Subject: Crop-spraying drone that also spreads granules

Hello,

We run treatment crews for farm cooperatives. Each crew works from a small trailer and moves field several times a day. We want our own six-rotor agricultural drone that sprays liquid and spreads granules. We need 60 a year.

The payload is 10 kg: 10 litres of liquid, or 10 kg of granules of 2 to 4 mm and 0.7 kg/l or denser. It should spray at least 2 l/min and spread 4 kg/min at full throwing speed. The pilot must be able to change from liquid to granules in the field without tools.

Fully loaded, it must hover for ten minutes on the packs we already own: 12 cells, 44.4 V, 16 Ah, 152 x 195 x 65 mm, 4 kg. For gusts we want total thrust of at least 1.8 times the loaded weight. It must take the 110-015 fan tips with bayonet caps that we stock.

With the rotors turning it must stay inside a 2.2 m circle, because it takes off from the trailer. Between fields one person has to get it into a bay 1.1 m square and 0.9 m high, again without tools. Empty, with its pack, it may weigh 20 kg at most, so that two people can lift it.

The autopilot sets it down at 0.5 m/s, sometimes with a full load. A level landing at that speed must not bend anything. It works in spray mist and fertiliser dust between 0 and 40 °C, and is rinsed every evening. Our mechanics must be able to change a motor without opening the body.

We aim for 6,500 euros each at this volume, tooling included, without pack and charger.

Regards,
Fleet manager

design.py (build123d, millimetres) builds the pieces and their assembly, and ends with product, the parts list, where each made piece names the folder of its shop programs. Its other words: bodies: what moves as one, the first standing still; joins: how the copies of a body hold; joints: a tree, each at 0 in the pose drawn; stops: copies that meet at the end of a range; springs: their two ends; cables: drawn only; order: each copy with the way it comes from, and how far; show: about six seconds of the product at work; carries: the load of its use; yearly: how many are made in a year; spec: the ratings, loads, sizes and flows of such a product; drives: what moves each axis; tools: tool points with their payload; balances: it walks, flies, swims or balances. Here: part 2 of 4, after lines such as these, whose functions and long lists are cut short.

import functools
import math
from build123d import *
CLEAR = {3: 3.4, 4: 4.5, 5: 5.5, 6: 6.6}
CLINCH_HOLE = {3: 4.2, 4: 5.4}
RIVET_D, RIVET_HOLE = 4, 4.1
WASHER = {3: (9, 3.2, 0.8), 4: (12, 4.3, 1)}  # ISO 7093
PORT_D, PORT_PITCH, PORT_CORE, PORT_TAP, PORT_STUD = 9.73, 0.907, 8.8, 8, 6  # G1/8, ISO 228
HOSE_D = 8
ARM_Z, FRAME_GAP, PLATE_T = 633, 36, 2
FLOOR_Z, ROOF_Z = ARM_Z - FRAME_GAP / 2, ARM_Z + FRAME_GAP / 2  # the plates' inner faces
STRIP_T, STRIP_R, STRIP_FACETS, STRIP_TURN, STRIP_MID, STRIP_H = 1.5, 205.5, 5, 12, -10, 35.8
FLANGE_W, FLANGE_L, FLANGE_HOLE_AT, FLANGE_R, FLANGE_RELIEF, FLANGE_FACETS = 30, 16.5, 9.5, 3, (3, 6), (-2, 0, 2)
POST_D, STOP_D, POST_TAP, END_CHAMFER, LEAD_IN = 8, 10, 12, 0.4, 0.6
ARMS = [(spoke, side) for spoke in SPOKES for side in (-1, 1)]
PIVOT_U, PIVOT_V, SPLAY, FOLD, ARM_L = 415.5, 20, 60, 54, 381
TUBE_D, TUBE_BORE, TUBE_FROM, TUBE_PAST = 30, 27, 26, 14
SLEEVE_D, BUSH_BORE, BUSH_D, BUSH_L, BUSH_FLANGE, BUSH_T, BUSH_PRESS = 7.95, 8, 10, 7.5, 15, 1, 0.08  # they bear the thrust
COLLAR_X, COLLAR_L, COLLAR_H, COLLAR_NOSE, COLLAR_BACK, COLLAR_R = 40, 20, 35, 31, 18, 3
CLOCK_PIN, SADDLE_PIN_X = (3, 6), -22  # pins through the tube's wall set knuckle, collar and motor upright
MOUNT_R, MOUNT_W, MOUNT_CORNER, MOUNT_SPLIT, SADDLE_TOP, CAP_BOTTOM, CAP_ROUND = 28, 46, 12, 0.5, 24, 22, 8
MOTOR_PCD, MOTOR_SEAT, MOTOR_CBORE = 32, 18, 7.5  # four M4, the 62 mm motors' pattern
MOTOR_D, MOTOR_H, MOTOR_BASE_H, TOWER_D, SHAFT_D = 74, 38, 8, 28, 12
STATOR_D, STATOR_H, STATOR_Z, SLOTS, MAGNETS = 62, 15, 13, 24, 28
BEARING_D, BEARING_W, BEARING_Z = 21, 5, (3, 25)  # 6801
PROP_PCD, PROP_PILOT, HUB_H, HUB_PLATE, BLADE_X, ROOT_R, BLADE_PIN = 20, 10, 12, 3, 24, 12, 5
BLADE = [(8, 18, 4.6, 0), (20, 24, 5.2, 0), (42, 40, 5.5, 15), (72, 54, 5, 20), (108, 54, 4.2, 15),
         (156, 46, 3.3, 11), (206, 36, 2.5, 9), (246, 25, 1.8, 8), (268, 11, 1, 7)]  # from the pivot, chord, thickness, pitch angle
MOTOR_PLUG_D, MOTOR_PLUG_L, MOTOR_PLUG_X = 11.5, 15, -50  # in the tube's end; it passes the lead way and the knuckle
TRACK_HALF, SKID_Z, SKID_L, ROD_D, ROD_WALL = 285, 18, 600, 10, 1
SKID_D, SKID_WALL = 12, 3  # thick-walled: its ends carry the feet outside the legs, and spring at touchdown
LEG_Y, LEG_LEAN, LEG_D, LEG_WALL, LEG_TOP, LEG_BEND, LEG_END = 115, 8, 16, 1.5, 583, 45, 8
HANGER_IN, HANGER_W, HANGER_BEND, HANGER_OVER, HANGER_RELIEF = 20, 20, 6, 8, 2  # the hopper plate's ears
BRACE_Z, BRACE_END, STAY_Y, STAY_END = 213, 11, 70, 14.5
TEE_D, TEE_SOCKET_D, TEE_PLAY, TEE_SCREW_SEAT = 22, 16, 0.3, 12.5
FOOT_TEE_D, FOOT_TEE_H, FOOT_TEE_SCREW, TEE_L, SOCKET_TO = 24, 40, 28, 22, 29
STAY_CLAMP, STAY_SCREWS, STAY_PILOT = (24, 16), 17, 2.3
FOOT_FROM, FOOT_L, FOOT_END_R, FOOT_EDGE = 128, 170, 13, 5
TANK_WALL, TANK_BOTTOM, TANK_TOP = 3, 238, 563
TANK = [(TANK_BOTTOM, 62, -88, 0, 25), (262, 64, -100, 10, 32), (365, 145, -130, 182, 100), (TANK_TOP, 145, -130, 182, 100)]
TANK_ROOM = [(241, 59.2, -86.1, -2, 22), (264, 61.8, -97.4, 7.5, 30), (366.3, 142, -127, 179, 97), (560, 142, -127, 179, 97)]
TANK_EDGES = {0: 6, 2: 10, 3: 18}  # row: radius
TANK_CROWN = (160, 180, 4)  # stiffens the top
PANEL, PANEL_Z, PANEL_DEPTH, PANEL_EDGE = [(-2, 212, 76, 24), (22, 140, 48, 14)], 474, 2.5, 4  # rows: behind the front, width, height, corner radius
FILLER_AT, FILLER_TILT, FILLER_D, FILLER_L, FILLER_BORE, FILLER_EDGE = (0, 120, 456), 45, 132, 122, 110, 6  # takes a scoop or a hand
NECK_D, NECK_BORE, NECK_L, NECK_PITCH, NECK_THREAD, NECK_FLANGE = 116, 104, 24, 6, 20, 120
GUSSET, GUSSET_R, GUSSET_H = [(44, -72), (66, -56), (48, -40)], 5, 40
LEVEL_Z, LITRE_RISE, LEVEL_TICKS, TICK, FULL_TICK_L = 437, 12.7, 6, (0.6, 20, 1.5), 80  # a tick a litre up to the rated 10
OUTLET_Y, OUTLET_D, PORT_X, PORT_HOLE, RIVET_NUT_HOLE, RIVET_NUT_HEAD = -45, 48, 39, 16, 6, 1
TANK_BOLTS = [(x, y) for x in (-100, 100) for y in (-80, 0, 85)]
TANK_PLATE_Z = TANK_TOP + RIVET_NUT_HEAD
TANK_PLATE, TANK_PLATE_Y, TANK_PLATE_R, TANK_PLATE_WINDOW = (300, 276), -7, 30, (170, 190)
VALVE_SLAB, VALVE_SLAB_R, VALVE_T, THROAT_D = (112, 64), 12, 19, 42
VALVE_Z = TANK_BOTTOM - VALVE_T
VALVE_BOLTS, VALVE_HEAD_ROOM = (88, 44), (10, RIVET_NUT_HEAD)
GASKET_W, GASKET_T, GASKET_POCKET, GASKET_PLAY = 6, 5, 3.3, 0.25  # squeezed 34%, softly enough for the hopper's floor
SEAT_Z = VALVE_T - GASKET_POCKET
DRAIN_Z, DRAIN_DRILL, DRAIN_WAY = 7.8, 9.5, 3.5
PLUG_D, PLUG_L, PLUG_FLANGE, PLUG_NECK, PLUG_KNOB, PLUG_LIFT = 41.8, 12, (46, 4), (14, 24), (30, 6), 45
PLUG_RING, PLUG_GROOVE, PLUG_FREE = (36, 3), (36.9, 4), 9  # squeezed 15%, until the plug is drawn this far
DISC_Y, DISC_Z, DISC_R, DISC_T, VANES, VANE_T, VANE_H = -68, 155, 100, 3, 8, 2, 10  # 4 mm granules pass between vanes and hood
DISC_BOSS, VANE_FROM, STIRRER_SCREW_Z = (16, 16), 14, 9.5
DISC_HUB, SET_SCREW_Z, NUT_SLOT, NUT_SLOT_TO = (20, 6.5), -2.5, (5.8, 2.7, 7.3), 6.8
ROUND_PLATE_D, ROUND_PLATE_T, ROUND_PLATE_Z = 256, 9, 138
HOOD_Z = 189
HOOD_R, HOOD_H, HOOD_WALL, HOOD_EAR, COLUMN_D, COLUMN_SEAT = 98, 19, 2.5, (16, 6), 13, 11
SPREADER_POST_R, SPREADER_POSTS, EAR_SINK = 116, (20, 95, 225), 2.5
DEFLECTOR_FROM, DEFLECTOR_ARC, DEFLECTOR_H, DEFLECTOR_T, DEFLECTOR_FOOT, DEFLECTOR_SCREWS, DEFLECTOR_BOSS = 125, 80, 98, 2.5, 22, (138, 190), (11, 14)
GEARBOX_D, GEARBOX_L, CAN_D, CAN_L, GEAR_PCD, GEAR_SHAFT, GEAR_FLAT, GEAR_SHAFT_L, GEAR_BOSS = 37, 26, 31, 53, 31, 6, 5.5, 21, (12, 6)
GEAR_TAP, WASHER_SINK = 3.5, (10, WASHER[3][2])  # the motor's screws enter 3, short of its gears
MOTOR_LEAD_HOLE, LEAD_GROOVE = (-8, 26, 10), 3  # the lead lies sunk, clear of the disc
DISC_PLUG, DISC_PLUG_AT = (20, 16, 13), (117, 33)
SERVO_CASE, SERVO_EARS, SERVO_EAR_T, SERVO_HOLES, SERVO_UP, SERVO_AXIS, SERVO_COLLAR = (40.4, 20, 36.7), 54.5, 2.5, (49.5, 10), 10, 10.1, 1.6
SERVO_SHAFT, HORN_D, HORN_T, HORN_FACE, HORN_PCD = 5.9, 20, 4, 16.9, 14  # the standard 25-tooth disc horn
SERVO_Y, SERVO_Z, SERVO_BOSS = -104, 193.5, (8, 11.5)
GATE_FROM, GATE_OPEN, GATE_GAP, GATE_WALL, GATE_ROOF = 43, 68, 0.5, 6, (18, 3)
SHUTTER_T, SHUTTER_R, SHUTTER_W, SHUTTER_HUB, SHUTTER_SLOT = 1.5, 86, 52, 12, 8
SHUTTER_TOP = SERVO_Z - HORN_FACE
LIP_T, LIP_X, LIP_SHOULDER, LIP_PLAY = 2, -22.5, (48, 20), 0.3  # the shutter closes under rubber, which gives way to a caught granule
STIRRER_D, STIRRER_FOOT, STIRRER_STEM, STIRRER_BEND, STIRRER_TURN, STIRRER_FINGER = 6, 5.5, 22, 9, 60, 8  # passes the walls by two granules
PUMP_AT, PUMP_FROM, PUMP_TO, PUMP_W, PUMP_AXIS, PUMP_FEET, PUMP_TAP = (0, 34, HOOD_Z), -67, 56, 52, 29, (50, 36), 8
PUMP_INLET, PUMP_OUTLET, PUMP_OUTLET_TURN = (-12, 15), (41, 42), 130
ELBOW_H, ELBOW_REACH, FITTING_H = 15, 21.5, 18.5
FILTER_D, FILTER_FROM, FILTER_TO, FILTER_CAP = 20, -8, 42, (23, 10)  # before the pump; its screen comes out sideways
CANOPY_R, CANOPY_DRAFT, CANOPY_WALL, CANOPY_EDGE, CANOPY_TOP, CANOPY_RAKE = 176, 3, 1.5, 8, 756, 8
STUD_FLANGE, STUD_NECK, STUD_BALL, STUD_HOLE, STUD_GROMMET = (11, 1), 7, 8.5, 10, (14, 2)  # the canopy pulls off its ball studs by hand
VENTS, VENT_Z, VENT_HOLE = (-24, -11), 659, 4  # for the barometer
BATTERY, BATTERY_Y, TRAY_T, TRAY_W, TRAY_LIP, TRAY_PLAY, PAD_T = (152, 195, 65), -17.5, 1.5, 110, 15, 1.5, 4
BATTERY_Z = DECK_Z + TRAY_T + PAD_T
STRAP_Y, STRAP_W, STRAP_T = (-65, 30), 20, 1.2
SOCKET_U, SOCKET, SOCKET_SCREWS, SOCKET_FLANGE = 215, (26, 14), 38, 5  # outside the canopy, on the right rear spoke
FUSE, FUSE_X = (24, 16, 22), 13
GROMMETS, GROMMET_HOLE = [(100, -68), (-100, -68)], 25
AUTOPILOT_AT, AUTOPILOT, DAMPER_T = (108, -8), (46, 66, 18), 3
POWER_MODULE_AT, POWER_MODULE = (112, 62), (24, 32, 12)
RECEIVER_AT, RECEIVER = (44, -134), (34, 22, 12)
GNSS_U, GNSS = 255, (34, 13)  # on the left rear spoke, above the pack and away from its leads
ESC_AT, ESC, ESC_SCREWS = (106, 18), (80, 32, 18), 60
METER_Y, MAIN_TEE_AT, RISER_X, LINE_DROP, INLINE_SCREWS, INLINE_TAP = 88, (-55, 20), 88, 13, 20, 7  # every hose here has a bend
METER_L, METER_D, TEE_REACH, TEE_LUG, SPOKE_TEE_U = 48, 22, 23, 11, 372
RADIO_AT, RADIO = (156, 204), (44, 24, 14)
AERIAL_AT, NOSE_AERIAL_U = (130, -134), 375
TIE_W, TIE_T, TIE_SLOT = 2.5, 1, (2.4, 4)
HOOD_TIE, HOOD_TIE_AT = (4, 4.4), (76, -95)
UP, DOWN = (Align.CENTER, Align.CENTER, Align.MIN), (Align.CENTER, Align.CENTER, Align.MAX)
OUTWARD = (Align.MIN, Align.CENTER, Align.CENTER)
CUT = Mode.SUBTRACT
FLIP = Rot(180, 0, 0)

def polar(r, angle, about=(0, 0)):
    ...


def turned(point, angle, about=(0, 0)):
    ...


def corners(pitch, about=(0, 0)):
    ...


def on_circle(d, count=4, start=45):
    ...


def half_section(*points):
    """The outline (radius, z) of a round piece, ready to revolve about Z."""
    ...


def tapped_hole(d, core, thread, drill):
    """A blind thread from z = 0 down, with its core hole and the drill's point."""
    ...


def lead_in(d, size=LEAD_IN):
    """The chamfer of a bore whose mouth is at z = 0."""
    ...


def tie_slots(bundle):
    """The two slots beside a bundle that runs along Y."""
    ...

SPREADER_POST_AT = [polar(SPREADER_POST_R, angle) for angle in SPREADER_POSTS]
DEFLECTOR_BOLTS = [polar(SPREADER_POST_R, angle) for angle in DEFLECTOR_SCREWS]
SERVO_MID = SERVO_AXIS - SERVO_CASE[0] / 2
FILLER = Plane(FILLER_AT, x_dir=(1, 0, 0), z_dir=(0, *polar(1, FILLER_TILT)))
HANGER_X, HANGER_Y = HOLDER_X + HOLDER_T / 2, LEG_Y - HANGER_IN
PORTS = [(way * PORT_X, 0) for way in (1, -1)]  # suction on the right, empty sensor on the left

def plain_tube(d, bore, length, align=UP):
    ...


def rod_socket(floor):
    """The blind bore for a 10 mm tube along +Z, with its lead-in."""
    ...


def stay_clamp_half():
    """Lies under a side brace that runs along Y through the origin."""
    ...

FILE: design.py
def make_stay_clip():
    with BuildPart() as clip:
        with Locations(Pos(STAY_CLAMP[0] / 2 - 4, 0) * Rot(0, 90, 0)):
            Cylinder(TEE_SOCKET_D / 2 - 0.2, SOCKET_TO + 4 - STAY_CLAMP[0] / 2, align=UP)
        with Locations((0, 0, -MOUNT_SPLIT)):
            Box(STAY_CLAMP[0] + 1, 2 * STAY_CLAMP[1], TEE_SOCKET_D, align=UP, mode=CUT)  # room for the cap
        add(stay_clamp_half())
        with Locations(Rot(0, 90, 0)):
            add(rod_socket(STAY_END), mode=CUT)
        with GridLocations(STAY_SCREWS, 0, 2, 1):
            Cylinder(STAY_PILOT / 2, TEE_SOCKET_D, align=DOWN, mode=CUT)
    return clip.part


def make_stay_cap():
    with BuildPart() as cap:
        add(stay_clamp_half(), rotation=(180, 0, 0))
        with GridLocations(STAY_SCREWS, 0, 2, 1):
            Cylinder(3.2 / 2, TEE_SOCKET_D, align=UP, mode=CUT)
    return cap.part


def foot_body():
    with BuildPart() as foot:
        with BuildSketch(Plane.XZ) as section:
            with BuildLine():
                ThreePointArc((FOOT_END_R, -FOOT_L / 2), (SKID_Z, 0), (FOOT_END_R, FOOT_L / 2))
                Polyline((FOOT_END_R, FOOT_L / 2), (0, FOOT_L / 2), (0, -FOOT_L / 2), (FOOT_END_R, -FOOT_L / 2))
            make_face()
            fillet(section.vertices().group_by(Axis.X)[-1], FOOT_EDGE)
        revolve(axis=Axis.Z)
    return foot.part


def make_foot():
    with BuildPart() as foot:
        add(foot_body())
        Cylinder(SKID_D / 2, FOOT_L, mode=CUT)
    return foot.part


# ---------------------------------------------------------------- hopper

def tank_body(rows, inset):
    """The hopper as a solid: its outside, or with inset its room."""
    _, half, front, rear, corner = TANK[-1]
    with BuildPart(mode=Mode.PRIVATE) as panel:  # the sunk label panel follows the wall
        for behind, width, height, radius in PANEL:
            with BuildSketch(Plane.XZ.offset(-front - behind)), Locations((0, PANEL_Z)):
                RectangleRounded(width + 3.5 * inset, height + 2.3 * inset, radius + inset)
        loft()
        sunk = inset + PANEL_DEPTH
        with BuildSketch(), Locations((0, (front + rear) / 2)):
            RectangleRounded(2 * (half - sunk), rear - front - 2 * sunk, corner - sunk)
        extrude(amount=TANK_TOP, mode=CUT)
    with BuildPart(mode=Mode.PRIVATE) as filler:
        with Locations(FILLER):
            Cylinder(FILLER_D / 2 - inset, FILLER_L - inset, align=UP)
        fillet(filler.faces().sort_by(Axis.Z)[-1].edges(), FILLER_EDGE - inset)
    with BuildPart(mode=Mode.PRIVATE) as gussets:  # a pointed rib on each side of the neck
        with BuildSketch(Plane.XY.offset(rows[0][0])):
            Polygon(*GUSSET, align=None)
            offset(amount=GUSSET_R - inset)
        extrude(amount=GUSSET_H)
        fillet(gussets.faces().sort_by(Axis.Z)[0].edges(), GUSSET_R - 1 - inset)
        mirror(about=Plane.YZ)
    with BuildPart() as tank:
        for z, half, front, rear, corner in rows:
            with BuildSketch(Plane.XY.offset(z)), Locations((0, (front + rear) / 2)):
                RectangleRounded(2 * half, rear - front, corner)
        loft(ruled=True)
        for row, radius in TANK_EDGES.items():
            fillet([e for e in tank.edges() if e.bounding_box().size.Z < 0.01 and abs(e.center().Z - rows[row][0]) < 0.01], radius - inset)
        with BuildSketch(Plane.XY.offset(rows[-1][0])):
            RectangleRounded(*(side - inset / 2 for side in TANK_CROWN[:2]), TANK_PLATE_R)
        extrude(amount=TANK_CROWN[2], taper=70)
        before = tank.part
        add(panel.part, mode=CUT)
        fillet(new_edges(before, panel.part, combined=tank.part), PANEL_EDGE - inset)
        add([filler.part, gussets.part])
        for litre in range(0 if inset else LEVEL_TICKS):
            with Locations((-half, (front + rear) / 2, LEVEL_Z - litre * LITRE_RISE)):
                Box(2 * TICK[0], TICK[1] if litre else FULL_TICK_L, TICK[2], mode=CUT)
    return tank.part


def make_hopper():
    with BuildPart() as hopper:
        add(tank_body(TANK, 0))
        add(tank_body(TANK_ROOM, TANK_WALL), mode=CUT)
        with Locations(FILLER.offset(FILLER_L)):
            Cylinder(FILLER_BORE / 2, 4 * TANK_WALL, mode=CUT)
        with Locations((0, OUTLET_Y, TANK_BOTTOM)):
            Cylinder(OUTLET_D / 2, 4 * TANK_WALL, mode=CUT)
            with Locations(*PORTS):
                Cylinder(PORT_HOLE / 2, 4 * TANK_WALL, mode=CUT)
            with GridLocations(*VALVE_BOLTS, 2, 2):
                Cylinder(RIVET_NUT_HOLE / 2, 4 * TANK_WALL, mode=CUT)
        with Locations(*[(x, y, TANK_TOP) for x, y in TANK_BOLTS]):
            Cylinder(RIVET_NUT_HOLE / 2, 4 * TANK_WALL, mode=CUT)
    return hopper.part


def hopper_plate_outline():
    """What stays flat: each ear is cut free between two relief slots."""
    root, relief = HANGER_X - HANGER_BEND, HANGER_RELIEF
    with BuildSketch() as outline:
        with Locations((0, TANK_PLATE_Y)):
            RectangleRounded(*TANK_PLATE, TANK_PLATE_R)
        RectangleRounded(*TANK_PLATE_WINDOW, TANK_PLATE_R, mode=CUT)
        with GridLocations(TANK_PLATE[0], 2 * HANGER_Y, 2, 2):
            Rectangle(TANK_PLATE[0] - 2 * root, HANGER_W, mode=CUT)
            with GridLocations(0, HANGER_W + relief, 1, 2):
                SlotOverall(TANK_PLATE[0] - 2 * (root - relief), relief, mode=CUT)
        for spots, d in ((TANK_BOLTS, CLEAR[4]), ([AERIAL_AT], CLEAR[6])):
            with Locations(*spots):
                Circle(d / 2, mode=CUT)
    return outline.sketch


def make_hopper_plate():
    root, hole = HANGER_X - HANGER_BEND, LEG_TOP - TANK_PLATE_Z
    top = hole + HANGER_OVER
    with BuildPart() as ear:
        with BuildSketch(Plane.XZ):
            with BuildLine():
                FilletPolyline((root - 1, 0), (HANGER_X + PLATE_T, 0), (HANGER_X + PLATE_T, top), radius=HANGER_BEND + PLATE_T)
                FilletPolyline((root - 1, PLATE_T), (HANGER_X, PLATE_T), (HANGER_X, top), radius=HANGER_BEND)
                Line((root - 1, 0), (root - 1, PLATE_T))
                Line((HANGER_X, top), (HANGER_X + PLATE_T, top))
            make_face()
        extrude(amount=HANGER_W / 2, both=True)
        fillet(ear.edges().filter_by(Axis.X).group_by(Axis.Z)[-1], FLANGE_R)
        with Locations((HANGER_X, 0, hole)):
            Cylinder(CLEAR[5] / 2, 4 * PLATE_T, rotation=(0, 90, 0), mode=CUT)
    with BuildPart() as plate:
        extrude(hopper_plate_outline(), amount=PLATE_T)
        with GridLocations(0, 2 * HANGER_Y, 1, 2), PolarLocations(0, 2):
            add(ear.part)
    return plate.part


# ---------------------------------------------------------------- valve and spreader

def neck_openings(grow):
    """The hopper's outlet and its two ports, each larger by grow all round."""
    with BuildSketch() as openings:
        Circle(OUTLET_D / 2 + grow)
        with Locations(*PORTS):
            Circle(PORT_HOLE / 2 + grow)
    return openings.sketch


def make_valve_body():
    with BuildPart() as body:
        with BuildSketch():
            RectangleRounded(*VALVE_SLAB, VALVE_SLAB_R)
            Circle(THROAT_D / 2, mode=CUT)
        extrude(amount=VALVE_T)
        extrude(Plane.XY.offset(SEAT_Z) * neck_openings(GASKET_W + GASKET_PLAY), amount=GASKET_POCKET, mode=CUT)
        with Locations((0, 0, SEAT_Z)):
            add(lead_in(THROAT_D), mode=CUT)
        with Locations((0, 0, VALVE_T)), GridLocations(*VALVE_BOLTS, 2, 2):
            Cylinder(CLEAR[4] / 2, VALVE_T, align=DOWN, mode=CUT)
            Cylinder(VALVE_HEAD_ROOM[0] / 2, VALVE_HEAD_ROOM[1], align=DOWN, mode=CUT)
        with Locations(*PORTS):
            Cylinder(PORT_D / 2, VALVE_T, align=UP, mode=CUT)  # G1/8 right through
        with Locations(Pos(VALVE_SLAB[0] / 2, 0, DRAIN_Z) * Rot(0, 90, 0)):
            add(tapped_hole(PORT_D, PORT_CORE, PORT_TAP, DRAIN_DRILL), mode=CUT)
            Cylinder(DRAIN_WAY / 2, VALVE_SLAB[0] / 2 - PORT_X, align=DOWN, mode=CUT)
    return body.part


def make_neck_gasket():
    with BuildPart() as gasket:
        extrude(neck_openings(GASKET_W), amount=GASKET_T)
        extrude(neck_openings(0), amount=GASKET_T, mode=CUT)
    return gasket.part


def make_sump_plug():
    """z = 0 is where its flange seats."""
    (flange_d, flange), (neck_d, neck), (knob_d, knob), (root_d, width) = PLUG_FLANGE, PLUG_NECK, PLUG_KNOB, PLUG_GROOVE
    with BuildPart() as plug:
        Cylinder(PLUG_D / 2, PLUG_L, align=DOWN)
        chamfer(plug.faces().sort_by(Axis.Z)[0].edges(), 1)
        with BuildSketch(Plane.XY.offset(-PLUG_L / 2)):
            Circle(PLUG_D)
            Circle(root_d / 2, mode=CUT)
        extrude(amount=width / 2, both=True, mode=CUT)
        Cylinder(flange_d / 2, flange, align=UP)
        Cylinder(neck_d / 2, flange + neck, align=UP)
        with Locations((0, 0, flange + neck)):
            Cylinder(knob_d / 2, knob, align=UP)
        chamfer(plug.faces().sort_by(Axis.Z)[-1].edges(), 1)
    return plug.part


def make_shutter():
    """Shut; it opens clockwise about the origin, and its slot passes the stirrer."""
    stirrer, half = DISC_Y - SERVO_Y, SHUTTER_W / 2
    with BuildPart() as shutter:
        with BuildSketch() as blade:
            Polygon((0, 0), polar(SHUTTER_HUB, -20), (half, stirrer), (half, SHUTTER_R), (-half, SHUTTER_R), (-half, stirrer - 8), (0, stirrer), align=None)
            Circle(SHUTTER_R, mode=Mode.INTERSECT)
            fillet([v for v in blade.vertices() if v.Y > 2 * stirrer], FLANGE_R)
            Circle(SHUTTER_HUB)
            SlotArc(CenterArc((0, 0), stirrer, 90, GATE_OPEN, mode=Mode.PRIVATE), SHUTTER_SLOT, mode=CUT)
            with Locations(*on_circle(HORN_PCD)):
                Circle(CLEAR[3] / 2, mode=CUT)
        extrude(amount=SHUTTER_T)
    return shutter.part


LIP_H = VALVE_Z - SHUTTER_TOP - LIP_PLAY


def make_gate_lip():
    """Hangs by its shoulders from y = 0."""
    hung = (Align.CENTER, Align.MAX)
    with BuildPart() as lip:
        with BuildSketch():
            Rectangle(*LIP_SHOULDER, align=hung)
            Rectangle(THROAT_D - LIP_PLAY, LIP_H, align=hung)
        extrude(amount=LIP_T)
    return lip.part


def make_stirrer():
    """A rod with a bent finger; z = 0 is the underside of the disc."""
    knee = STIRRER_FOOT + STIRRER_STEM
    with BuildPart() as stirrer:
        with BuildLine(Plane.YZ) as path:
            Line((0, STIRRER_FOOT), (0, knee))
            bend = CenterArc((STIRRER_BEND, knee), STIRRER_BEND, 180, -STIRRER_TURN)
            PolarLine(bend @ 1, STIRRER_FINGER, 90 - STIRRER_TURN)
        with BuildSketch(Plane.XY.offset(STIRRER_FOOT)):
            Circle(STIRRER_D / 2)
        sweep(path=path.line)
        with Locations((0, 0, STIRRER_SCREW_Z)):
            Cylinder(3 / 2, 2 * STIRRER_D, rotation=(90, 0, 0), mode=CUT)  # M3
    return stirrer.part


def make_hood():
    """Its top is z = 0, over the disc's axis."""
    outlet, servo, pump_y = OUTLET_Y - DISC_Y, SERVO_Y - DISC_Y, PUMP_AT[1] - DISC_Y
    top, floor, r = VALVE_Z - HOOD_Z, SHUTTER_TOP + GATE_GAP - HOOD_Z, THROAT_D / 2
    with BuildSketch() as chamber:  # round about the stirrer, square under the throat
        Circle(r)
        Rectangle(THROAT_D, outlet + r, align=(Align.CENTER, Align.MIN))
    with BuildPart() as hood:
        Cylinder(HOOD_R, HOOD_H, align=DOWN)
        fillet(hood.faces().sort_by(Axis.Z)[-1].edges(), 3)
        with Locations((0, 0, -HOOD_WALL)):
            Cylinder(HOOD_R - HOOD_WALL, HOOD_H, align=DOWN, mode=CUT)
        with BuildSketch(), Locations(((PUMP_FROM + PUMP_TO) / 2, pump_y - 5)):
            RectangleRounded(PUMP_TO - PUMP_FROM, PUMP_W + 10, 6)  # the pump's shelf
        extrude(amount=-3)
        with BuildSketch():
            for angle in SPREADER_POSTS:  # ribs that end in the ears
                with PolarLocations(SPREADER_POST_R / 2, 1, angle):
                    SlotCenterToCenter(SPREADER_POST_R, HOOD_EAR[0])
        extrude(amount=-HOOD_EAR[1])

        with BuildSketch(Plane.XY.offset(floor)) as tower:
            with Locations((0, -r - HOOD_WALL)):
                Rectangle(THROAT_D + 2 * GATE_WALL, THROAT_D + outlet + HOOD_WALL + GATE_WALL, align=(Align.CENTER, Align.MIN))
            fillet(tower.vertices().group_by(Axis.Y)[0], r)
        extrude(amount=top - floor)
        extrude(Plane.XY.offset(floor + HOOD_WALL) * chamber.sketch, amount=top - floor - HOOD_WALL - GATE_ROOF[1], mode=CUT)
        with BuildSketch(Plane.XY.offset(top)):  # open under the valve body, roofed in front of it
            add(chamber.sketch)
            with Locations((0, GATE_ROOF[0] - r - HOOD_WALL)):
                Rectangle(THROAT_D, r, align=(Align.CENTER, Align.MAX), mode=CUT)
        extrude(amount=-GATE_ROOF[1], mode=CUT)
        with BuildSketch(Plane.XY.offset(floor)):  # the gate's opening, and the stirrer's hole
            add(chamber.sketch)
            with Locations((0, servo)):
                Circle(GATE_FROM, mode=CUT)
            Circle(STIRRER_D / 2 + GATE_GAP)
        extrude(amount=HOOD_WALL, mode=CUT)
        with Locations((LIP_X - LIP_T - LIP_PLAY, outlet, top)):
            Box(LIP_T + LIP_PLAY, LIP_SHOULDER[0] + LIP_PLAY, LIP_SHOULDER[1], align=(Align.MIN, Align.CENTER, Align.MAX), mode=CUT)
            Box(GATE_WALL, THROAT_D, top - floor, align=(Align.MIN, Align.CENTER, Align.MAX), mode=CUT)
        with Locations((LIP_X, outlet, -HOOD_WALL)):
            Box(2 * GATE_WALL, THROAT_D, HOOD_H, align=DOWN, mode=CUT)  # the lip's foot swings out here

        with Locations((0, outlet)), GridLocations(*VALVE_BOLTS, 2, 2):
            Cylinder(COLUMN_D / 2, top, align=UP)
            Cylinder(CLEAR[4] / 2, 100, mode=CUT)
            with Locations((0, 0, COLUMN_SEAT)):
                Cylinder(4, HOOD_H, align=DOWN, mode=CUT)
        with Locations((-SERVO_MID, servo, SERVO_Z - SERVO_EAR_T - HOOD_Z)):
            with GridLocations(SERVO_HOLES[0], 0, 2, 1):
                Box(SERVO_BOSS[0], SERVO_CASE[1], SERVO_BOSS[1], align=DOWN)
            Box(SERVO_CASE[0] + 0.6, SERVO_CASE[1] + 0.6, SERVO_BOSS[1], align=DOWN, mode=CUT)
            with GridLocations(*SERVO_HOLES, 2, 2):
                Cylinder(2.8 / 2, SERVO_BOSS[1], align=DOWN, mode=CUT)
        with Locations(*SPREADER_POST_AT):
            Cylinder(CLEAR[4] / 2, HOOD_EAR[1], align=DOWN, mode=CUT)
            Cylinder(4.25, EAR_SINK, align=DOWN, mode=CUT)
        with Locations(*corners(PUMP_FEET, (0, pump_y))):
            Cylinder(CLEAR[3] / 2, HOOD_EAR[1], align=DOWN, mode=CUT)
        with BuildSketch(), Locations((HOOD_TIE_AT[0], HOOD_TIE_AT[1] - DISC_Y)):
            add(tie_slots(HOOD_TIE))
        extrude(amount=-HOOD_WALL, mode=CUT)
    return hood.part


def make_deflector():
    outer, inner = ROUND_PLATE_D / 2, ROUND_PLATE_D / 2 - DEFLECTOR_T
    with BuildPart() as deflector:
        wall = half_section((outer - DEFLECTOR_FOOT, 0), (outer, 0), (outer, DEFLECTOR_H - 6), (outer + 2, DEFLECTOR_H - 3), (outer + 2, DEFLECTOR_H),
                            (inner, DEFLECTOR_H), (inner, 8), (inner - 3, 5), (outer - DEFLECTOR_FOOT, 5))
        revolve(wall.rotate(Axis.Z, DEFLECTOR_FROM), Axis.Z, DEFLECTOR_ARC)
        with Locations(*DEFLECTOR_BOLTS):
            Cylinder(DEFLECTOR_BOSS[0] / 2, DEFLECTOR_BOSS[1], align=UP)
            Cylinder(2.8 / 2, DEFLECTOR_BOSS[1], align=UP, mode=CUT)
    return deflector.part


def make_disc():
    (hub_d, hub_h), (boss_d, boss_h) = DISC_HUB, DISC_BOSS
    with BuildPart() as disc:
        Cylinder(DISC_R, DISC_T, align=UP)
        with PolarLocations(VANE_FROM, VANES, 180 / VANES):
            Box(DISC_R - 2 - VANE_FROM, VANE_T, VANE_H, align=(Align.MIN, Align.CENTER, Align.MIN))
        with BuildSketch():
            Circle(boss_d / 2)
            Rectangle(boss_d, boss_d - 2, mode=Mode.INTERSECT)  # flats for the stirrer's screw
        extrude(amount=boss_h)
        with Locations((0, 0, STIRRER_FOOT)):
            Cylinder(STIRRER_D / 2 + 0.15, boss_h, align=UP, mode=CUT)
        with Locations((0, 0, boss_h)):
            add(lead_in(STIRRER_D + 0.3, 1), mode=CUT)
        with Locations((0, 0, STIRRER_SCREW_Z)):
            Cylinder(CLEAR[3] / 2, boss_d, rotation=(90, 0, 0), mode=CUT)
        Cylinder(hub_d / 2, hub_h, align=DOWN)
        with BuildSketch(Plane.XY.offset(-hub_h)):
            Circle(GEAR_SHAFT / 2 + 0.1)
            with Locations((0, GEAR_FLAT - GEAR_SHAFT / 2 + 0.1)):
                Rectangle(GEAR_SHAFT, GEAR_SHAFT, align=(Align.CENTER, Align.MIN), mode=CUT)
        extrude(amount=ROUND_PLATE_Z + GEAR_SHAFT_L - DISC_Z + hub_h, mode=CUT)
        with Locations(Pos(0, 0, SET_SCREW_Z) * Rot(-90, 0, 0)):
            Cylinder(CLEAR[3] / 2, hub_d / 2, align=UP, mode=CUT)
        with Locations((0, NUT_SLOT_TO, -hub_h)):
            Box(*NUT_SLOT, align=(Align.CENTER, Align.MAX, Align.MIN), mode=CUT)  # for the set screw's nut
    return disc.part


def make_round_plate():
    with BuildPart() as plate:
        with BuildSketch():
            Circle(ROUND_PLATE_D / 2)
            for spots, d in (([(0, 0)], GEAR_BOSS[0] + 0.5), (on_circle(GEAR_PCD, 3, -90), CLEAR[3]),
                             (SPREADER_POST_AT + DEFLECTOR_BOLTS, CLEAR[4]), ([MOTOR_LEAD_HOLE[:2]], MOTOR_LEAD_HOLE[2])):
                with Locations(*spots):
                    Circle(d / 2, mode=CUT)
        extrude(amount=ROUND_PLATE_T)
        with Locations((0, 0, ROUND_PLATE_T)), Locations(*on_circle(GEAR_PCD, 3, -90)):
            Cylinder(WASHER_SINK[0] / 2, WASHER_SINK[1], align=DOWN, mode=CUT)
        with BuildSketch(Plane.XY.offset(ROUND_PLATE_T)):
            SlotArc(Line(MOTOR_LEAD_HOLE[:2], polar(*DISC_PLUG_AT), mode=Mode.PRIVATE), LEAD_GROOVE)
        extrude(amount=-LEAD_GROOVE, mode=CUT)
    return plate.part

# ---------------------------------------------------------------- bought: standard parts

@functools.cache
def make_screw(standard, d, length):
    head, height, key = {"ISO4762": {3: (5.5, 3, 2.5), 4: (7, 4, 3), 5: (8.5, 5, 4)}, "ISO7380": {3: (5.7, 1.65, 2), 4: (7.6, 2.2, 2.5), 5: (9.5, 2.75, 3)},
                         "TAPPING": {2.9: (5.5, 2.4, 2), 3.5: (6.7, 2.9, 2.5)}}[standard][d]
    tip = (0.1 * d, 0.8 * d) if standard == "TAPPING" else (0.38 * d, 0.12 * d)
    with BuildPart() as screw:
        with BuildSketch(Plane.XZ):
            with BuildLine():
                rim = {"ISO4762": 0.9, "ISO7380": 0.15, "TAPPING": 0.5}[standard] * height
                crown = {"ISO4762": 0.45, "ISO7380": 0.24, "TAPPING": 0.32}[standard] * head
                Polyline((crown, height), (0, height), (0, -length), (tip[0], -length), (d / 2, tip[1] - length), (d / 2, 0), (head / 2, 0), (head / 2, rim))
                RadiusArc((crown, height), (head / 2, rim), head / 2)
            make_face()
        revolve(axis=Axis.Z)
        with BuildSketch(Plane.XY.offset(height)):
            RegularPolygon(key / 2, 6, major_radius=False)
        extrude(amount=-0.55 * height, mode=CUT)
    return screw.part


def make_nut(d, flats, height, ring=0.0):
    with BuildPart() as nut:
        with BuildSketch():
            RegularPolygon(flats / 2, 6, major_radius=False)
        extrude(amount=height)
        if ring:
            Cylinder(0.47 * flats, height + ring, align=UP)
        Cylinder(d / 2, height + ring, align=UP, mode=CUT)
    return nut.part


def make_wide_washer(d):
    return plain_tube(*WASHER[d])


def make_clinch_nut(d):
    body, height = {3: (6.3, 1.5), 4: (7.9, 2)}[d]
    with BuildPart() as nut:
        revolve(half_section((d / 2, -0.9), (CLINCH_HOLE[d] / 2, -0.9), (CLINCH_HOLE[d] / 2, 0), (body / 2, 0), (body / 2, height), (d / 2, height)), Axis.Z)
    return nut.part


def make_rivet_nut():
    r = RIVET_NUT_HOLE / 2
    with BuildPart() as nut:
        revolve(half_section((2.35, RIVET_NUT_HEAD), (4.5, RIVET_NUT_HEAD), (4.5, 0), (r, 0), (r, -14.6), (r - 0.4, -15),
                             (0, -15), (0, -14), (2, -14), (2, -5.5), (2.35, -5.5)), Axis.Z)
    return nut.part


def make_blind_rivet():
    """As set through a plate and a flange; its mandrel is not drawn."""
    r, back = RIVET_D / 2, -PLATE_T - STRIP_T
    with BuildPart() as rivet:
        revolve(half_section((1.2, 1.7), (2.7, 1.4), (4.2, 0.6), (4.2, 0), (r, 0), (r, back), (2.9, back), (2.9, back - 2),
                             (r, back - 4), (0, back - 4), (0, 0.5), (1.2, 0.5)), Axis.Z)
    return rivet.part


def make_clocking_pin():
    d, length = CLOCK_PIN
    with BuildPart() as pin:
        Cylinder(d / 2, length, align=UP)
        chamfer(pin.edges().filter_by(GeomType.CIRCLE), 0.3)
        Cylinder(d / 2 - 0.6, length, align=UP, mode=CUT)
        Box(d, 0.35, 2 * length, align=OUTWARD, mode=CUT)
    return pin.part


def make_ball_stud():
    (flange_d, flange), r = STUD_FLANGE, STUD_NECK / 2
    neck = flange + 2 * STUD_GROMMET[1] + CANOPY_WALL
    with BuildPart() as stud:
        with BuildSketch(Plane.XZ):
            with BuildLine():
                Polyline((2, neck + 5.5), (0, neck + 5.5), (0, -8), (1.6, -8), (2, -7.5), (2, 0),
                         (flange_d / 2, 0), (flange_d / 2, flange), (r, flange), (r, neck))
                ThreePointArc((r, neck), (STUD_BALL / 2, neck + 2), (2, neck + 5.5))
            make_face()
        revolve(axis=Axis.Z)
        with BuildSketch(Plane.XY.offset(neck + 5.5)):
            RegularPolygon(1.25, 6, major_radius=False)
        extrude(amount=-2.5, mode=CUT)
    return stud.part


def make_stud_grommet():
    d, flange = STUD_GROMMET
    with BuildPart() as grommet:
        with Locations((0, 0, flange / 2), (0, 0, -CANOPY_WALL - flange / 2)):
            Cylinder(d / 2, flange)
        fillet(grommet.edges().filter_by(GeomType.CIRCLE), 0.4 * flange)
        Cylinder(STUD_HOLE / 2, CANOPY_WALL, align=DOWN)
        Cylinder(STUD_NECK / 2, d, mode=CUT)
    return grommet.part


def make_knob():
    with BuildPart() as knob:
        with Locations((0, 0, 7)):
            Sphere(8)
        split(bisect_by=Plane.XY)
        Cylinder(2, 9, align=UP, mode=CUT)
    return knob.part


def make_vent():
    r, wall = VENT_HOLE / 2, CANOPY_WALL + 0.05
    with BuildPart() as vent:
        revolve(half_section((0, 1.6), (2.4, 1.4), (3.5, 0.6), (3.5, 0), (r, 0), (r, -wall), (r + 0.4, -wall), (r - 0.3, -wall - 2.5),
                             (1, -wall - 2.5), (1, 0), (0, 0)), Axis.Z)
    return vent.part


def make_set_screw():
    with BuildPart() as screw:
        revolve(half_section((0, 0), (1.5, 0), (1.5, -5.6), (1.1, -6), (0, -6)), Axis.Z)
        with BuildSketch():
            RegularPolygon(0.75, 6, major_radius=False)
        extrude(amount=-1.6, mode=CUT)
    return screw.part


def make_bush():
    r = (BUSH_D + BUSH_PRESS) / 2
    with BuildPart() as bush:
        revolve(half_section((BUSH_BORE / 2, BUSH_T - BUSH_L), (r - 0.4, BUSH_T - BUSH_L), (r, BUSH_T - BUSH_L + 0.8), (r, 0),
                             (BUSH_FLANGE / 2, 0), (BUSH_FLANGE / 2, BUSH_T), (BUSH_BORE / 2 + 0.3, BUSH_T), (BUSH_BORE / 2, BUSH_T - 0.3)), Axis.Z)
    return bush.part


def make_arm_tube():
    with BuildPart() as tube:
        add(plain_tube(TUBE_D, TUBE_BORE, ARM_L + TUBE_PAST - TUBE_FROM))
        chamfer(tube.edges().filter_by(GeomType.CIRCLE), END_CHAMFER)
        with Locations(*[(0, 0, x - TUBE_FROM) for x in (COLLAR_X, ARM_L + SADDLE_PIN_X)]):
            Cylinder(CLOCK_PIN[0] / 2, TUBE_D, rotation=(0, -90, 0), align=UP, mode=CUT)
    return tube.part


def make_o_ring(bore, cord):
    with BuildPart() as ring:
        Torus((bore + cord) / 2, cord / 2)
    return ring.part


def make_cable_tie(bundle, wall):
    """Round a bundle that lies along Y on z = 0, and round the wall under it."""
    width, height = bundle
    with BuildPart() as tie:
        for grow, mode in ((TIE_T, Mode.ADD), (0, CUT)):
            with BuildSketch(Plane.XZ) as loop:
                with Locations((0, (height - wall) / 2)):
                    Rectangle(width + 2 * grow, height + wall + 2 * grow)
                fillet(loop.vertices().group_by(Axis.Y)[-1], 1 + grow)
            extrude(amount=TIE_W / 2, both=True, mode=mode)
        with Locations((0, 0, height)):
            Box(4.5, 4.5, 3.5, align=UP)  # ratchet head
    return tie.part


def make_grommet():
    r = GROMMET_HOLE / 2
    with BuildPart() as grommet:
        revolve(half_section((r - 3, 2), (r + 2, 2), (r + 3, 1), (r + 3, 0), (r, 0), (r, -PLATE_T), (r + 1.2, -PLATE_T),
                             (r - 0.5, -PLATE_T - 3), (r - 3, -PLATE_T - 3)), Axis.Z)
    return grommet.part


# ---------------------------------------------------------------- bought: drives

def make_motor_base():
    with BuildPart() as base:
        r, low, high = BEARING_D / 2, BEARING_Z[0] + BEARING_W, BEARING_Z[1]
        revolve(half_section((r, 0), (MOTOR_D / 2 - 4, 0), (MOTOR_D / 2 - 1, 3), (MOTOR_D / 2 - 1, MOTOR_BASE_H),
                             (TOWER_D / 2, MOTOR_BASE_H), (TOWER_D / 2, high + BEARING_W),
                             (r, high + BEARING_W), (r, high), (r - 1.5, high), (r - 1.5, low), (r, low)), Axis.Z)
        with BuildSketch():
            for k in range(6):
                SlotArc(CenterArc((0, 0), 29.5, 60 * k + 14, 32, mode=Mode.PRIVATE), 5)  # air ways
        extrude(amount=MOTOR_BASE_H, mode=CUT)
        with Locations(*on_circle(MOTOR_PCD)):
            Cylinder(2, MOTOR_BASE_H - 1, align=UP, mode=CUT)
    return base.part


def make_motor_stator():
    with BuildPart() as stator:
        with BuildSketch(Plane.XY.offset(STATOR_Z)):
            Circle(STATOR_D / 2)
            with PolarLocations(STATOR_D / 2 - 5, SLOTS):
                Rectangle(11, 1.2, mode=CUT)
        extrude(amount=STATOR_H)
        with BuildSketch(Plane.XY.offset(STATOR_Z - 3)), PolarLocations(STATOR_D / 2 - 6.5, SLOTS, 180 / SLOTS):
            Rectangle(9, 3.8)  # the coils' ends
        extrude(amount=STATOR_H + 6)
        Cylinder(TOWER_D / 2, MOTOR_H, align=UP, mode=CUT)
    return stator.part


def make_motor_bearing():
    with BuildPart() as bearing:
        r, big, w = SHAFT_D / 2 + 0.03, BEARING_D / 2, BEARING_W
        revolve(half_section((r, 0), (r + 1.4, 0), (r + 1.4, 0.4), (big - 1.2, 0.4), (big - 1.2, 0), (big, 0), (big, w), (big - 1.2, w), (big - 1.2, w - 0.4),
                             (r + 1.4, w - 0.4), (r + 1.4, w), (r, w)), Axis.Z)
    return bearing.part


def make_motor_bell():
    r, yoke, low, top, shaft = MOTOR_D / 2, STATOR_D / 2 + 3, BEARING_Z[0] - 0.05, BEARING_Z[1] + BEARING_W + 0.05, SHAFT_D / 2
    with BuildPart() as bell:
        revolve(half_section((0, 1), (shaft + 1.2, 1), (shaft + 1.2, low), (shaft, low), (shaft, top), (shaft + 1.2, top),
                             (shaft + 1.2, 32), (16, 32), (19, 34.5), (yoke - 1, 33),
                             (yoke, 31), (yoke, MOTOR_BASE_H + 1), (r, MOTOR_BASE_H + 1), (r, MOTOR_H - 5), (r - 3, MOTOR_H - 2), (16, MOTOR_H),
                             (PROP_PILOT / 2, MOTOR_H), (PROP_PILOT / 2, MOTOR_H + 3), (0, MOTOR_H + 3)), Axis.Z)
        with BuildSketch(Plane.XY.offset(STATOR_Z)), PolarLocations(yoke - 1.2, MAGNETS):
            Rectangle(2.8, 5.6)
        extrude(amount=STATOR_H)
        with BuildSketch(Plane.XY.offset(32)), PolarLocations(25, 8):
            SlotOverall(13, 9, rotation=90)  # air windows
        extrude(amount=7, mode=CUT)
        with Locations(*[(x, y, MOTOR_H) for x, y in on_circle(PROP_PCD)]):
            Cylinder(1.5, 5, align=DOWN, mode=CUT)
    return bell.part


def make_propeller_hub():
    with BuildPart() as hub:
        with BuildSketch():
            SlotCenterToCenter(2 * BLADE_X, 2 * ROOT_R)
            Circle(16)
        extrude(amount=HUB_H)
        for way in (0, 180):
            with Locations(Rot(0, 0, way) * Pos(BLADE_X - ROOT_R - 0.05, 0, HUB_H / 2)):
                Box(40, 40, HUB_H - 2 * HUB_PLATE, align=OUTWARD, mode=CUT)
        with GridLocations(2 * BLADE_X, 0, 2, 1):
            Cylinder(BLADE_PIN / 2, HUB_H, align=UP)
            with Locations((0, 0, HUB_H)):
                Cylinder(4.2, 3, align=UP)
        Cylinder(PROP_PILOT / 2 + 0.03, 4, align=UP, mode=CUT)
        with Locations(*on_circle(PROP_PCD)):
            Cylinder(3.2 / 2, HUB_H, align=UP, mode=CUT)
    return hub.part


def blade_section(x, chord, thickness, angle):
    with BuildSketch(Plane.YZ.offset(x)) as section:
        with BuildLine():
            rim = [polar(1, 30 * k) for k in range(12)]
            camber = 0.04 * chord * bool(angle)
            Spline(*[turned((chord / 2 * c, thickness / 2 * s * (1 + 0.4 * c) + camber * s * s), angle) for c, s in rim], periodic=True)
        make_face()
    return section.sketch


@functools.cache
def make_blade_ccw():
    with BuildPart() as blade:
        loft([blade_section(*row) for row in BLADE])
        with BuildSketch(), Locations((3, 0)):
            SlotCenterToCenter(6, 2 * ROOT_R)
        extrude(amount=HUB_H / 2 - HUB_PLATE - 0.02, both=True)
        Cylinder(BLADE_PIN / 2 + 0.03, HUB_H, mode=CUT)
    return blade.part


def make_blade_cw():
    with BuildPart() as blade:
        add(mirror(make_blade_ccw(), Plane.XZ, mode=Mode.PRIVATE))
    return blade.part


def make_speed_controller():
    length, width, height = ESC
    with BuildPart() as esc:
        with BuildSketch():
            RectangleRounded(length, width, 2)
        extrude(amount=height)
        with Locations((0, 0, height)), GridLocations(0, 4.5, 1, 6):
            Box(length - 12, 2.5, 3, align=DOWN, mode=CUT)
        with GridLocations(ESC_SCREWS, 0, 2, 1):
            Cylinder(1.5, 5, align=UP, mode=CUT)
    return esc.part


def make_motor_socket():
    """Three poles and a key; it meets its plug on z = 0."""
    with BuildPart() as socket:
        Cylinder(MOTOR_PLUG_D / 2, MOTOR_PLUG_L, align=DOWN)
        extrude(motor_plug_section(), amount=-7, mode=CUT)
    return socket.part


def motor_plug_section():
    with BuildSketch() as section:
        Circle(MOTOR_PLUG_D / 2 - 1)
        with Locations((MOTOR_PLUG_D / 2, 0)):
            Circle(2, mode=CUT)
    return section.sketch


def make_motor_plug():
    with BuildPart() as plug:
        Cylinder(MOTOR_PLUG_D / 2, MOTOR_PLUG_L - 7, align=UP)
        extrude(motor_plug_section(), amount=-7)
    return plug.part


def make_servo_case():
    length, width, height = SERVO_CASE
    with BuildPart() as case:
        with BuildSketch(Plane.XY.offset(SERVO_UP)), Locations((SERVO_MID, 0)):
            RectangleRounded(length, width, 1)
        extrude(amount=-height)
        with BuildSketch(), Locations((SERVO_MID, 0)):
            RectangleRounded(SERVO_EARS, width, 1.6)
            with GridLocations(*SERVO_HOLES, 2, 2):
                Circle(2.2, mode=CUT)
        extrude(amount=SERVO_EAR_T)
        with Locations((SERVO_MID, -width / 2, SERVO_UP - height + 12)):
            Box(length - 8, 1, 12, mode=CUT)  # label field
        with Locations((0, 0, SERVO_UP + SERVO_COLLAR)):
            Cylinder(6.5, SERVO_COLLAR, align=DOWN)
            Cylinder(SERVO_SHAFT / 2 + 0.05, 6, align=DOWN, mode=CUT)
    return case.part


def make_servo_output():
    """The shaft with its disc horn screwed on."""
    collar, under = SERVO_UP + SERVO_COLLAR, HORN_FACE - HORN_T
    with BuildPart() as output:
        revolve(half_section((0, collar - 5.95), (SERVO_SHAFT / 2, collar - 5.95), (SERVO_SHAFT / 2, collar + 0.3), (4.5, collar + 0.3), (4.5, under),
                             (HORN_D / 2, under), (HORN_D / 2, HORN_FACE), (0, HORN_FACE)), Axis.Z)
        with Locations(*[(x, y, HORN_FACE) for x, y in on_circle(HORN_PCD)]):
            Cylinder(1.5, HORN_T, align=DOWN, mode=CUT)
    return output.part


def make_gear_motor():
    with BuildPart() as motor:
        end = -GEARBOX_L - CAN_L
        revolve(half_section((0, -6), (GEAR_SHAFT / 2 + 0.03, -6), (GEAR_SHAFT / 2 + 0.03, GEAR_BOSS[1]),
                             (GEAR_BOSS[0] / 2, GEAR_BOSS[1]), (GEAR_BOSS[0] / 2, 0), (GEARBOX_D / 2, 0),
                             (GEARBOX_D / 2, 1 - GEARBOX_L), (GEARBOX_D / 2 - 1, -GEARBOX_L), (CAN_D / 2, -GEARBOX_L),
                             (CAN_D / 2, end + 1), (CAN_D / 2 - 1, end), (0, end)), Axis.Z)
        with Locations(*on_circle(GEAR_PCD, 3, -90)):
            Cylinder(1.5, GEAR_TAP, align=DOWN, mode=CUT)
    return motor.part


def make_gear_motor_shaft():
    with BuildPart() as shaft:
        with Locations((0, 0, GEAR_SHAFT_L)):
            Cylinder(GEAR_SHAFT / 2, GEAR_SHAFT_L + 5.95, align=DOWN)
            chamfer(shaft.faces().sort_by(Axis.Z)[-1].edges(), 0.4)
            with Locations((0, GEAR_FLAT, 0)):
                Box(GEAR_SHAFT, GEAR_SHAFT, 12, align=DOWN, mode=CUT)
    return shaft.part


def make_disc_plug():
    return cased_module(DISC_PLUG)


PUMP_PORTS = [Pos(PUMP_TO, *PUMP_INLET) * Rot(0, 90, 0) * Rot(0, 0, -90),  # z out of the port, x where its elbow points
              Pos(PUMP_OUTLET[0], PUMP_W / 2, PUMP_OUTLET[1]) * Rot(-90, 0, 0) * Rot(0, 0, -PUMP_OUTLET_TURN)]


def make_pump_case():
    """Its foot is z = 0; motor at -x, diaphragm head at +x."""
    with BuildPart() as pump:
        with BuildSketch(Plane.YZ.offset(PUMP_FROM)), Locations((0, PUMP_AXIS)):
            Circle(23)
        extrude(amount=60)
        with BuildSketch(Plane.YZ.offset(PUMP_TO)), Locations((0, PUMP_AXIS)):
            RectangleRounded(PUMP_W, PUMP_W, 8)
        extrude(amount=-64)
        Box(PUMP_FEET[0] + 10, PUMP_FEET[1] + 10, 9, align=UP)
        with Locations(Pos(PUMP_FROM + 8, 0, PUMP_AXIS) * Rot(0, 90, 0)):
            Cylinder(18.05, 40.1, align=UP, mode=CUT)  # round the rotor
            Cylinder(4.03, 120, mode=CUT)
            with Locations((0, 0, 56)):
                Cylinder(15, 16, align=UP, mode=CUT)  # round the eccentric
        with Locations(Pos(PUMP_TO - 18, 0, PUMP_AXIS) * Rot(0, 90, 0)):
            Cylinder(20, 6, align=UP, mode=CUT)  # pumping chamber
        with Locations(*PUMP_PORTS):
            Cylinder(PORT_D / 2, PORT_TAP, align=DOWN, mode=CUT)
            Cylinder(3, 14, align=DOWN, mode=CUT)
        with GridLocations(*PUMP_FEET, 2, 2):
            Cylinder(1.5, PUMP_TAP, align=UP, mode=CUT)
    return pump.part


def make_pump_rotor():
    with BuildPart() as rotor:
        with Locations(Pos(PUMP_FROM + 8.05, 0, PUMP_AXIS) * Rot(0, 90, 0)):
            Cylinder(17.5, 40, align=UP)
            Cylinder(4, 62, align=UP)
            Cylinder(4, 7.5, align=DOWN)
            with Locations((2, 0, 59)):
                Cylinder(11, 8, align=UP)  # eccentric with its bearing
    return rotor.part


# ---------------------------------------------------------------- bought: plumbing

def port_stud():
    """A G1/8 stud under z = 0 with its hexagon above."""
    with BuildPart() as stud:
        with BuildSketch():
            RegularPolygon(7, 6, major_radius=False)
        extrude(amount=5)
        Cylinder(PORT_D / 2, PORT_STUD, align=DOWN)
        chamfer(stud.faces().sort_by(Axis.Z)[0].edges(), 0.5)
    return stud.part


def hose_socket():
    with BuildPart() as socket:
        Cylinder(HOSE_D / 2 + 0.1, 13, align=DOWN)
        Cylinder(HOSE_D / 2 + 1, 6, align=DOWN)  # takes the release collar
    return socket.part


def make_straight_fitting():
    with BuildPart() as fitting:
        add(port_stud())
        Cylinder(6.9, FITTING_H, align=UP)
        Cylinder(3, 2 * FITTING_H, mode=CUT)
        with Locations((0, 0, FITTING_H)):
            add(hose_socket(), mode=CUT)
    return fitting.part


def make_elbow():
    with BuildPart() as elbow:
        add(port_stud())
        Cylinder(6.9, ELBOW_H + 7.5, align=UP)
        with Locations(Pos(0, 0, ELBOW_H) * Rot(0, 90, 0)):
            Cylinder(6.7, ELBOW_REACH, align=UP)
            Cylinder(2.9, ELBOW_REACH, align=UP, mode=CUT)
            with Locations((0, 0, ELBOW_REACH)):
                add(hose_socket(), mode=CUT)
        with Locations((0, 0, -PORT_STUD)):
            Cylinder(3, PORT_STUD + ELBOW_H + 3.5, align=UP, mode=CUT)
    return elbow.part


def make_release_collar():
    r = HOSE_D / 2
    with BuildPart() as collar:
        revolve(half_section((r + 0.1, -4.5), (r + 1, -4.5), (r + 1, 1), (r + 2.5, 1), (r + 2.5, 2.5), (r + 0.1, 2.5)), Axis.Z)
    return collar.part


def make_hose_tee():
    """Hangs under z = 0: the run along X, the branch along +Y."""
    with BuildPart() as tee:
        with Locations((0, -TEE_LUG + 2)):
            Box(9, 13, LINE_DROP, align=DOWN)
        for mode, r in ((Mode.ADD, 7.4), (CUT, HOSE_D / 2 + 0.1)):
            with Locations((0, 0, -LINE_DROP)):
                Cylinder(r, 2 * TEE_REACH, rotation=(0, 90, 0), mode=mode)
                Cylinder(r - 0.05, TEE_REACH, rotation=(-90, 0, 0), align=UP, mode=mode)
        with Locations((0, -TEE_LUG)):
            Cylinder(1.5, INLINE_TAP, align=DOWN, mode=CUT)
    return tee.part


def make_flow_meter():
    """A body between two push-in ends along X, on a foot under z = 0."""
    with BuildPart() as meter:
        Box(INLINE_SCREWS + 9, 10, LINE_DROP, align=DOWN)
        with Locations(Pos(0, 0, -LINE_DROP) * Rot(0, 90, 0)):
            Cylinder(METER_D / 2, METER_L - 22)
            Cylinder(7, METER_L)
            Cylinder(HOSE_D / 2 + 0.1, METER_L, mode=CUT)
        with GridLocations(INLINE_SCREWS, 0, 2, 1):
            Cylinder(1.5, INLINE_TAP, align=DOWN, mode=CUT)
    return meter.part


FILTER_OUTLET = Pos(PUMP_TO + ELBOW_H - PORT_X, 0, ELBOW_H) * Rot(90, 0, 0)


def make_filter():
    """On a stud like an elbow's: the barrel along X with its screw cap at the far end, the outlet toward -y."""
    with BuildPart() as body:
        add(port_stud())
        Cylinder(6.9, ELBOW_H, align=UP)
        with Locations(FILTER_OUTLET):
            Cylinder(6.7, ELBOW_REACH, align=UP)
        with Locations(Pos(FILTER_FROM, 0, ELBOW_H) * Rot(0, 90, 0)):
            Cylinder(FILTER_D / 2 - 0.1, FILTER_TO - FILTER_FROM, align=UP)
            with Locations((0, 0, FILTER_TO - FILTER_FROM)):
                Cylinder(FILTER_CAP[0] / 2, FILTER_CAP[1], align=UP)
                with PolarLocations(FILTER_CAP[0] / 2 + 0.5, 8):
                    Cylinder(1.5, FILTER_CAP[1], align=UP, mode=CUT)
            with Locations((0, 0, 2)):
                Cylinder(FILTER_D / 2 - 2, FILTER_TO - FILTER_FROM, align=UP, mode=CUT)
        with Locations((0, 0, -PORT_STUD)):
            Cylinder(3, PORT_STUD + ELBOW_H, align=UP, mode=CUT)
        with Locations(FILTER_OUTLET):
            Cylinder(2.9, ELBOW_REACH, align=UP, mode=CUT)
            with Locations((0, 0, ELBOW_REACH)):
                Cylinder(HOSE_D / 2 + 0.1, 12.5, align=DOWN, mode=CUT)
    return body.part


def make_sump_strainer():
    """A slotted thimble on a G1/8 stud: no granule gets into the suction."""
    with BuildPart() as thimble:
        revolve(half_section((3, -PORT_STUD), (PORT_D / 2 - 0.5, -PORT_STUD), (PORT_D / 2, 0.5 - PORT_STUD), (PORT_D / 2, 0), (7, 0), (7, 20), (5, 22), (0, 22),
                             (0, 20), (5.5, 19), (5.5, 3), (3, 3)), Axis.Z)
        with Locations((0, 0, 11)), PolarLocations(6.5, 24):
            Box(3, 0.5, 14, mode=CUT)
    return thimble.part


def make_drain_plug():
    with BuildPart() as plug:
        revolve(half_section((0, -PORT_STUD), (PORT_D / 2 - 0.5, -PORT_STUD), (PORT_D / 2, 0.5 - PORT_STUD), (PORT_D / 2, 0),
                             (7, 0), (7, 2.5), (6.5, 3), (0, 3)), Axis.Z)
        with BuildSketch(Plane.XY.offset(3)):
            RegularPolygon(2.5, 6, major_radius=False)
        extrude(amount=-5, mode=CUT)
    return plug.part


def make_empty_sensor():
    """Its tip stands in the hopper, above the strainer, and feels liquid and granules alike."""
    with BuildPart() as sensor:
        add(port_stud())
        Cylinder(5, 12, align=UP)
        Cylinder(4, 52, align=DOWN)
        fillet(sensor.faces().sort_by(Axis.Z)[0].edges(), 3)
    return sensor.part


def make_nozzle_body():
    """Hangs under z = 0, its anti-drip valve toward -x."""
    with BuildPart() as body:
        with Locations(FLIP):
            add(port_stud())
        Cylinder(7.5, 38, align=DOWN)
        with Locations(Pos(0, 0, -16) * Rot(0, -90, 0)):
            Cylinder(7, 16, align=UP)
            with Locations((0, 0, 14)):
                Cone(9, 12, 8, align=UP)
            with Locations((0, 0, 22)):
                Cylinder(13, 16, align=UP)
                Cylinder(7, 23, align=UP)
                with PolarLocations(13, 8):
                    Box(2.5, 2.5, 16, align=UP)
        Cylinder(2.5, 80, mode=CUT)
    return body.part


def make_nozzle_cap():
    with BuildPart() as cap:
        revolve(half_section((7.5, -27), (11, -27), (12, -29), (12, -43), (9, -51), (4.5, -51), (4.5, -42), (7.5, -42)), Axis.Z)
        with Locations((0, 0, -30)), GridLocations(0, 27, 1, 2):
            Box(4, 7, 14, align=DOWN)  # wings
    return cap.part


def make_nozzle_tip():
    with BuildPart() as tip:
        revolve(half_section((2.5, -38), (7.5, -38), (7.5, -42), (4.5, -42), (4.5, -56), (2.5, -60), (0.5, -60), (0.5, -56), (2.5, -53)), Axis.Z)
        with Locations((0, 0, -58)):
            Box(0.8, 12, 4, align=DOWN, mode=CUT)  # the fan's slit
    return tip.part


def make_filler_neck():
    """z = 0 is the face that is welded to the hopper."""
    r, spigot = NECK_BORE / 2, FILLER_BORE / 2 - 0.1
    with BuildPart() as neck:
        revolve(half_section((r, -4), (spigot - 0.6, -4), (spigot, -3), (spigot, 0), (NECK_FLANGE / 2, 0), (NECK_FLANGE / 2, 3),
                             (NECK_D / 2, 3), (NECK_D / 2, NECK_L), (r, NECK_L)), Axis.Z)
    return neck.part


def make_filler_cap():
    """z = 0 is where it seats on the strainer's rim."""
    r = NECK_D / 2
    with BuildPart() as cap:
        revolve(half_section((1, 0), (r, 0), (r, -NECK_THREAD), (r + 3, -NECK_THREAD), (r + 3, 1.5), (r + 1.5, 3), (6, 3), (5, 6), (1, 6)), Axis.Z)
        with PolarLocations(r + 3.3, 24):
            Box(2, 4, NECK_THREAD, align=DOWN)
    return cap.part


def make_strainer():
    r = NECK_BORE / 2 - 0.5
    with BuildPart() as strainer:
        revolve(half_section((r - 1, 1.5), (NECK_D / 2 - 1, 1.5), (NECK_D / 2 - 1, 0), (r, 0), (r - 4, -60), (0, -60), (0, -59), (r - 5, -59)), Axis.Z)
        with Locations((0, 0, -34)), PolarLocations(r - 2, 20):
            Box(8, 1.5, 40, mode=CUT)
    return strainer.part


# ---------------------------------------------------------------- bought: electrics

def make_battery():
    with BuildPart() as battery:
        Box(*BATTERY, align=UP)
        fillet(battery.edges(), 4)
    return battery.part


def make_main_fuse():
    with BuildPart() as fuse:
        Box(*FUSE, align=(Align.CENTER, Align.MIN, Align.CENTER))
        fillet(fuse.edges().filter_by(Axis.Y), 3)
    return fuse.part


def make_strap():
    height = BATTERY_Z + BATTERY[2] - ROOF_Z
    with BuildPart() as strap:
        with BuildSketch(Plane.XZ) as loop:
            Rectangle(BATTERY[0] + 2 * STRAP_T, height + 2 * STRAP_T)
            fillet(loop.vertices().group_by(Axis.Y)[-1], 4 + STRAP_T)
        extrude(amount=STRAP_W / 2, both=True)
        with BuildSketch(Plane.XZ) as room:
            Rectangle(BATTERY[0], height)
            fillet(room.vertices().group_by(Axis.Y)[-1], 4)
        extrude(amount=STRAP_W, both=True, mode=CUT)
    return strap.part


def make_main_socket():
    """Comes up through the deck, z = 0, from its flange under it."""
    with BuildPart() as socket:
        with BuildSketch(Plane.XY.offset(-16)):
            RectangleRounded(*SOCKET, 2)
        extrude(amount=20)
        with BuildSketch(Plane.XY.offset(-PLATE_T)):
            RectangleRounded(SOCKET_SCREWS + 9, SOCKET[1] + 4, 3)
            with GridLocations(SOCKET_SCREWS, 0, 2, 1):
                Circle(1.5, mode=CUT)
        extrude(amount=-SOCKET_FLANGE)
        extrude(plug_section(), amount=-10, mode=CUT)
    return socket.part


def plug_section(grip=0.0):
    with BuildSketch(Plane.XY.offset(4)) as section:
        Rectangle(SOCKET[0] - 3 + grip, SOCKET[1] - 3 + grip)
        chamfer(section.vertices().group_by(Axis.X)[-1], 3)  # keyed
    return section.sketch


def make_main_plug():
    with BuildPart() as plug:
        extrude(plug_section(grip=0.06), amount=-10)
        with BuildSketch(Plane.XY.offset(4)):
            RectangleRounded(*SOCKET, 2)
        extrude(amount=14)
    return plug.part


def cased_module(size, sockets=(), threads=False):
    """A cased unit standing on z = 0, with plain sockets at (x, y, heading, width)."""
    with BuildPart() as module:
        with BuildSketch():
            RectangleRounded(size[0], size[1], 3)
        extrude(amount=size[2])
        chamfer(module.faces().sort_by(Axis.Z)[-1].edges(), 1)
        for x, y, heading, width in sockets:
            with Locations(Pos(x, y, size[2] / 2) * Rot(0, 0, heading)):
                Box(2, width, 6, mode=CUT)
        if threads:
            with GridLocations(INLINE_SCREWS, 0, 2, 1):
                Cylinder(1.5, INLINE_TAP, align=UP, mode=CUT)
    return module.part


def make_autopilot():
    return cased_module(AUTOPILOT, [(0, way * AUTOPILOT[1] / 2, 90, 38) for way in (-1, 1)])


def make_damper():
    with BuildPart() as pad:
        Box(AUTOPILOT[0] - 6, AUTOPILOT[1] - 6, DAMPER_T, align=UP)
    return pad.part


def make_power_module():
    return cased_module(POWER_MODULE, [(0, -POWER_MODULE[1] / 2, 90, 16)])


def make_receiver():
    return cased_module(RECEIVER, [(RECEIVER[0] / 2, 0, 0, 15)])


def make_radio():
    with BuildPart() as radio:
        add(cased_module(RADIO, [(-RADIO[0] / 2, 0, 0, 10)], threads=True))
        with Locations(Pos(RADIO[0] / 2, 0, RADIO[2] / 2) * Rot(0, 90, 0)):
            Cylinder(2, 12, align=UP)
            with Locations((0, 0, 10)):
                Cylinder(4.5, 10, align=UP)  # stub aerial
    return radio.part


def make_gnss():
    with BuildPart() as puck:
        Cylinder(GNSS[0] / 2, GNSS[1], align=UP)
        fillet(puck.faces().sort_by(Axis.Z)[-1].edges(), 5)
        with GridLocations(0, INLINE_SCREWS, 1, 2):
            Cylinder(1.5, INLINE_TAP, align=UP, mode=CUT)
    return puck.part


def make_aerial(length):
    """Hangs under z = 0 by an M6 stud."""
    with BuildPart() as aerial:
        revolve(half_section((0, 7), (3, 7), (3, 0), (4.5, 0), (4.5, -4), (2.5, -5), (2.5, -length / 2), (3.5, -length / 2),
                             (3.5, 1 - length), (2.5, -length), (0, -length)), Axis.Z)
    return aerial.part


# ---------------------------------------------------------------- places

def upright(xy, facing):
    """Between the plates at xy, with y up and z toward the heading "facing"."""
    return Pos(*xy, ARM_Z) * Rot(0, 0, facing + 90) * Rot(90, 0, 0)


ARM_AT = [Rot(0, 0, spoke) * Pos(PIVOT_U, side * PIVOT_V, ARM_Z) * Rot(0, 0, side * SPLAY) for spoke, side in ARMS]
COLLAR_AT = [arm * Pos(COLLAR_X, 0) * Rot(0, 0, 90 - 90 * side) for arm, (_, side) in zip(ARM_AT, ARMS)]
MOUNT_AT = [arm * Pos(ARM_L, 0) for arm in ARM_AT]
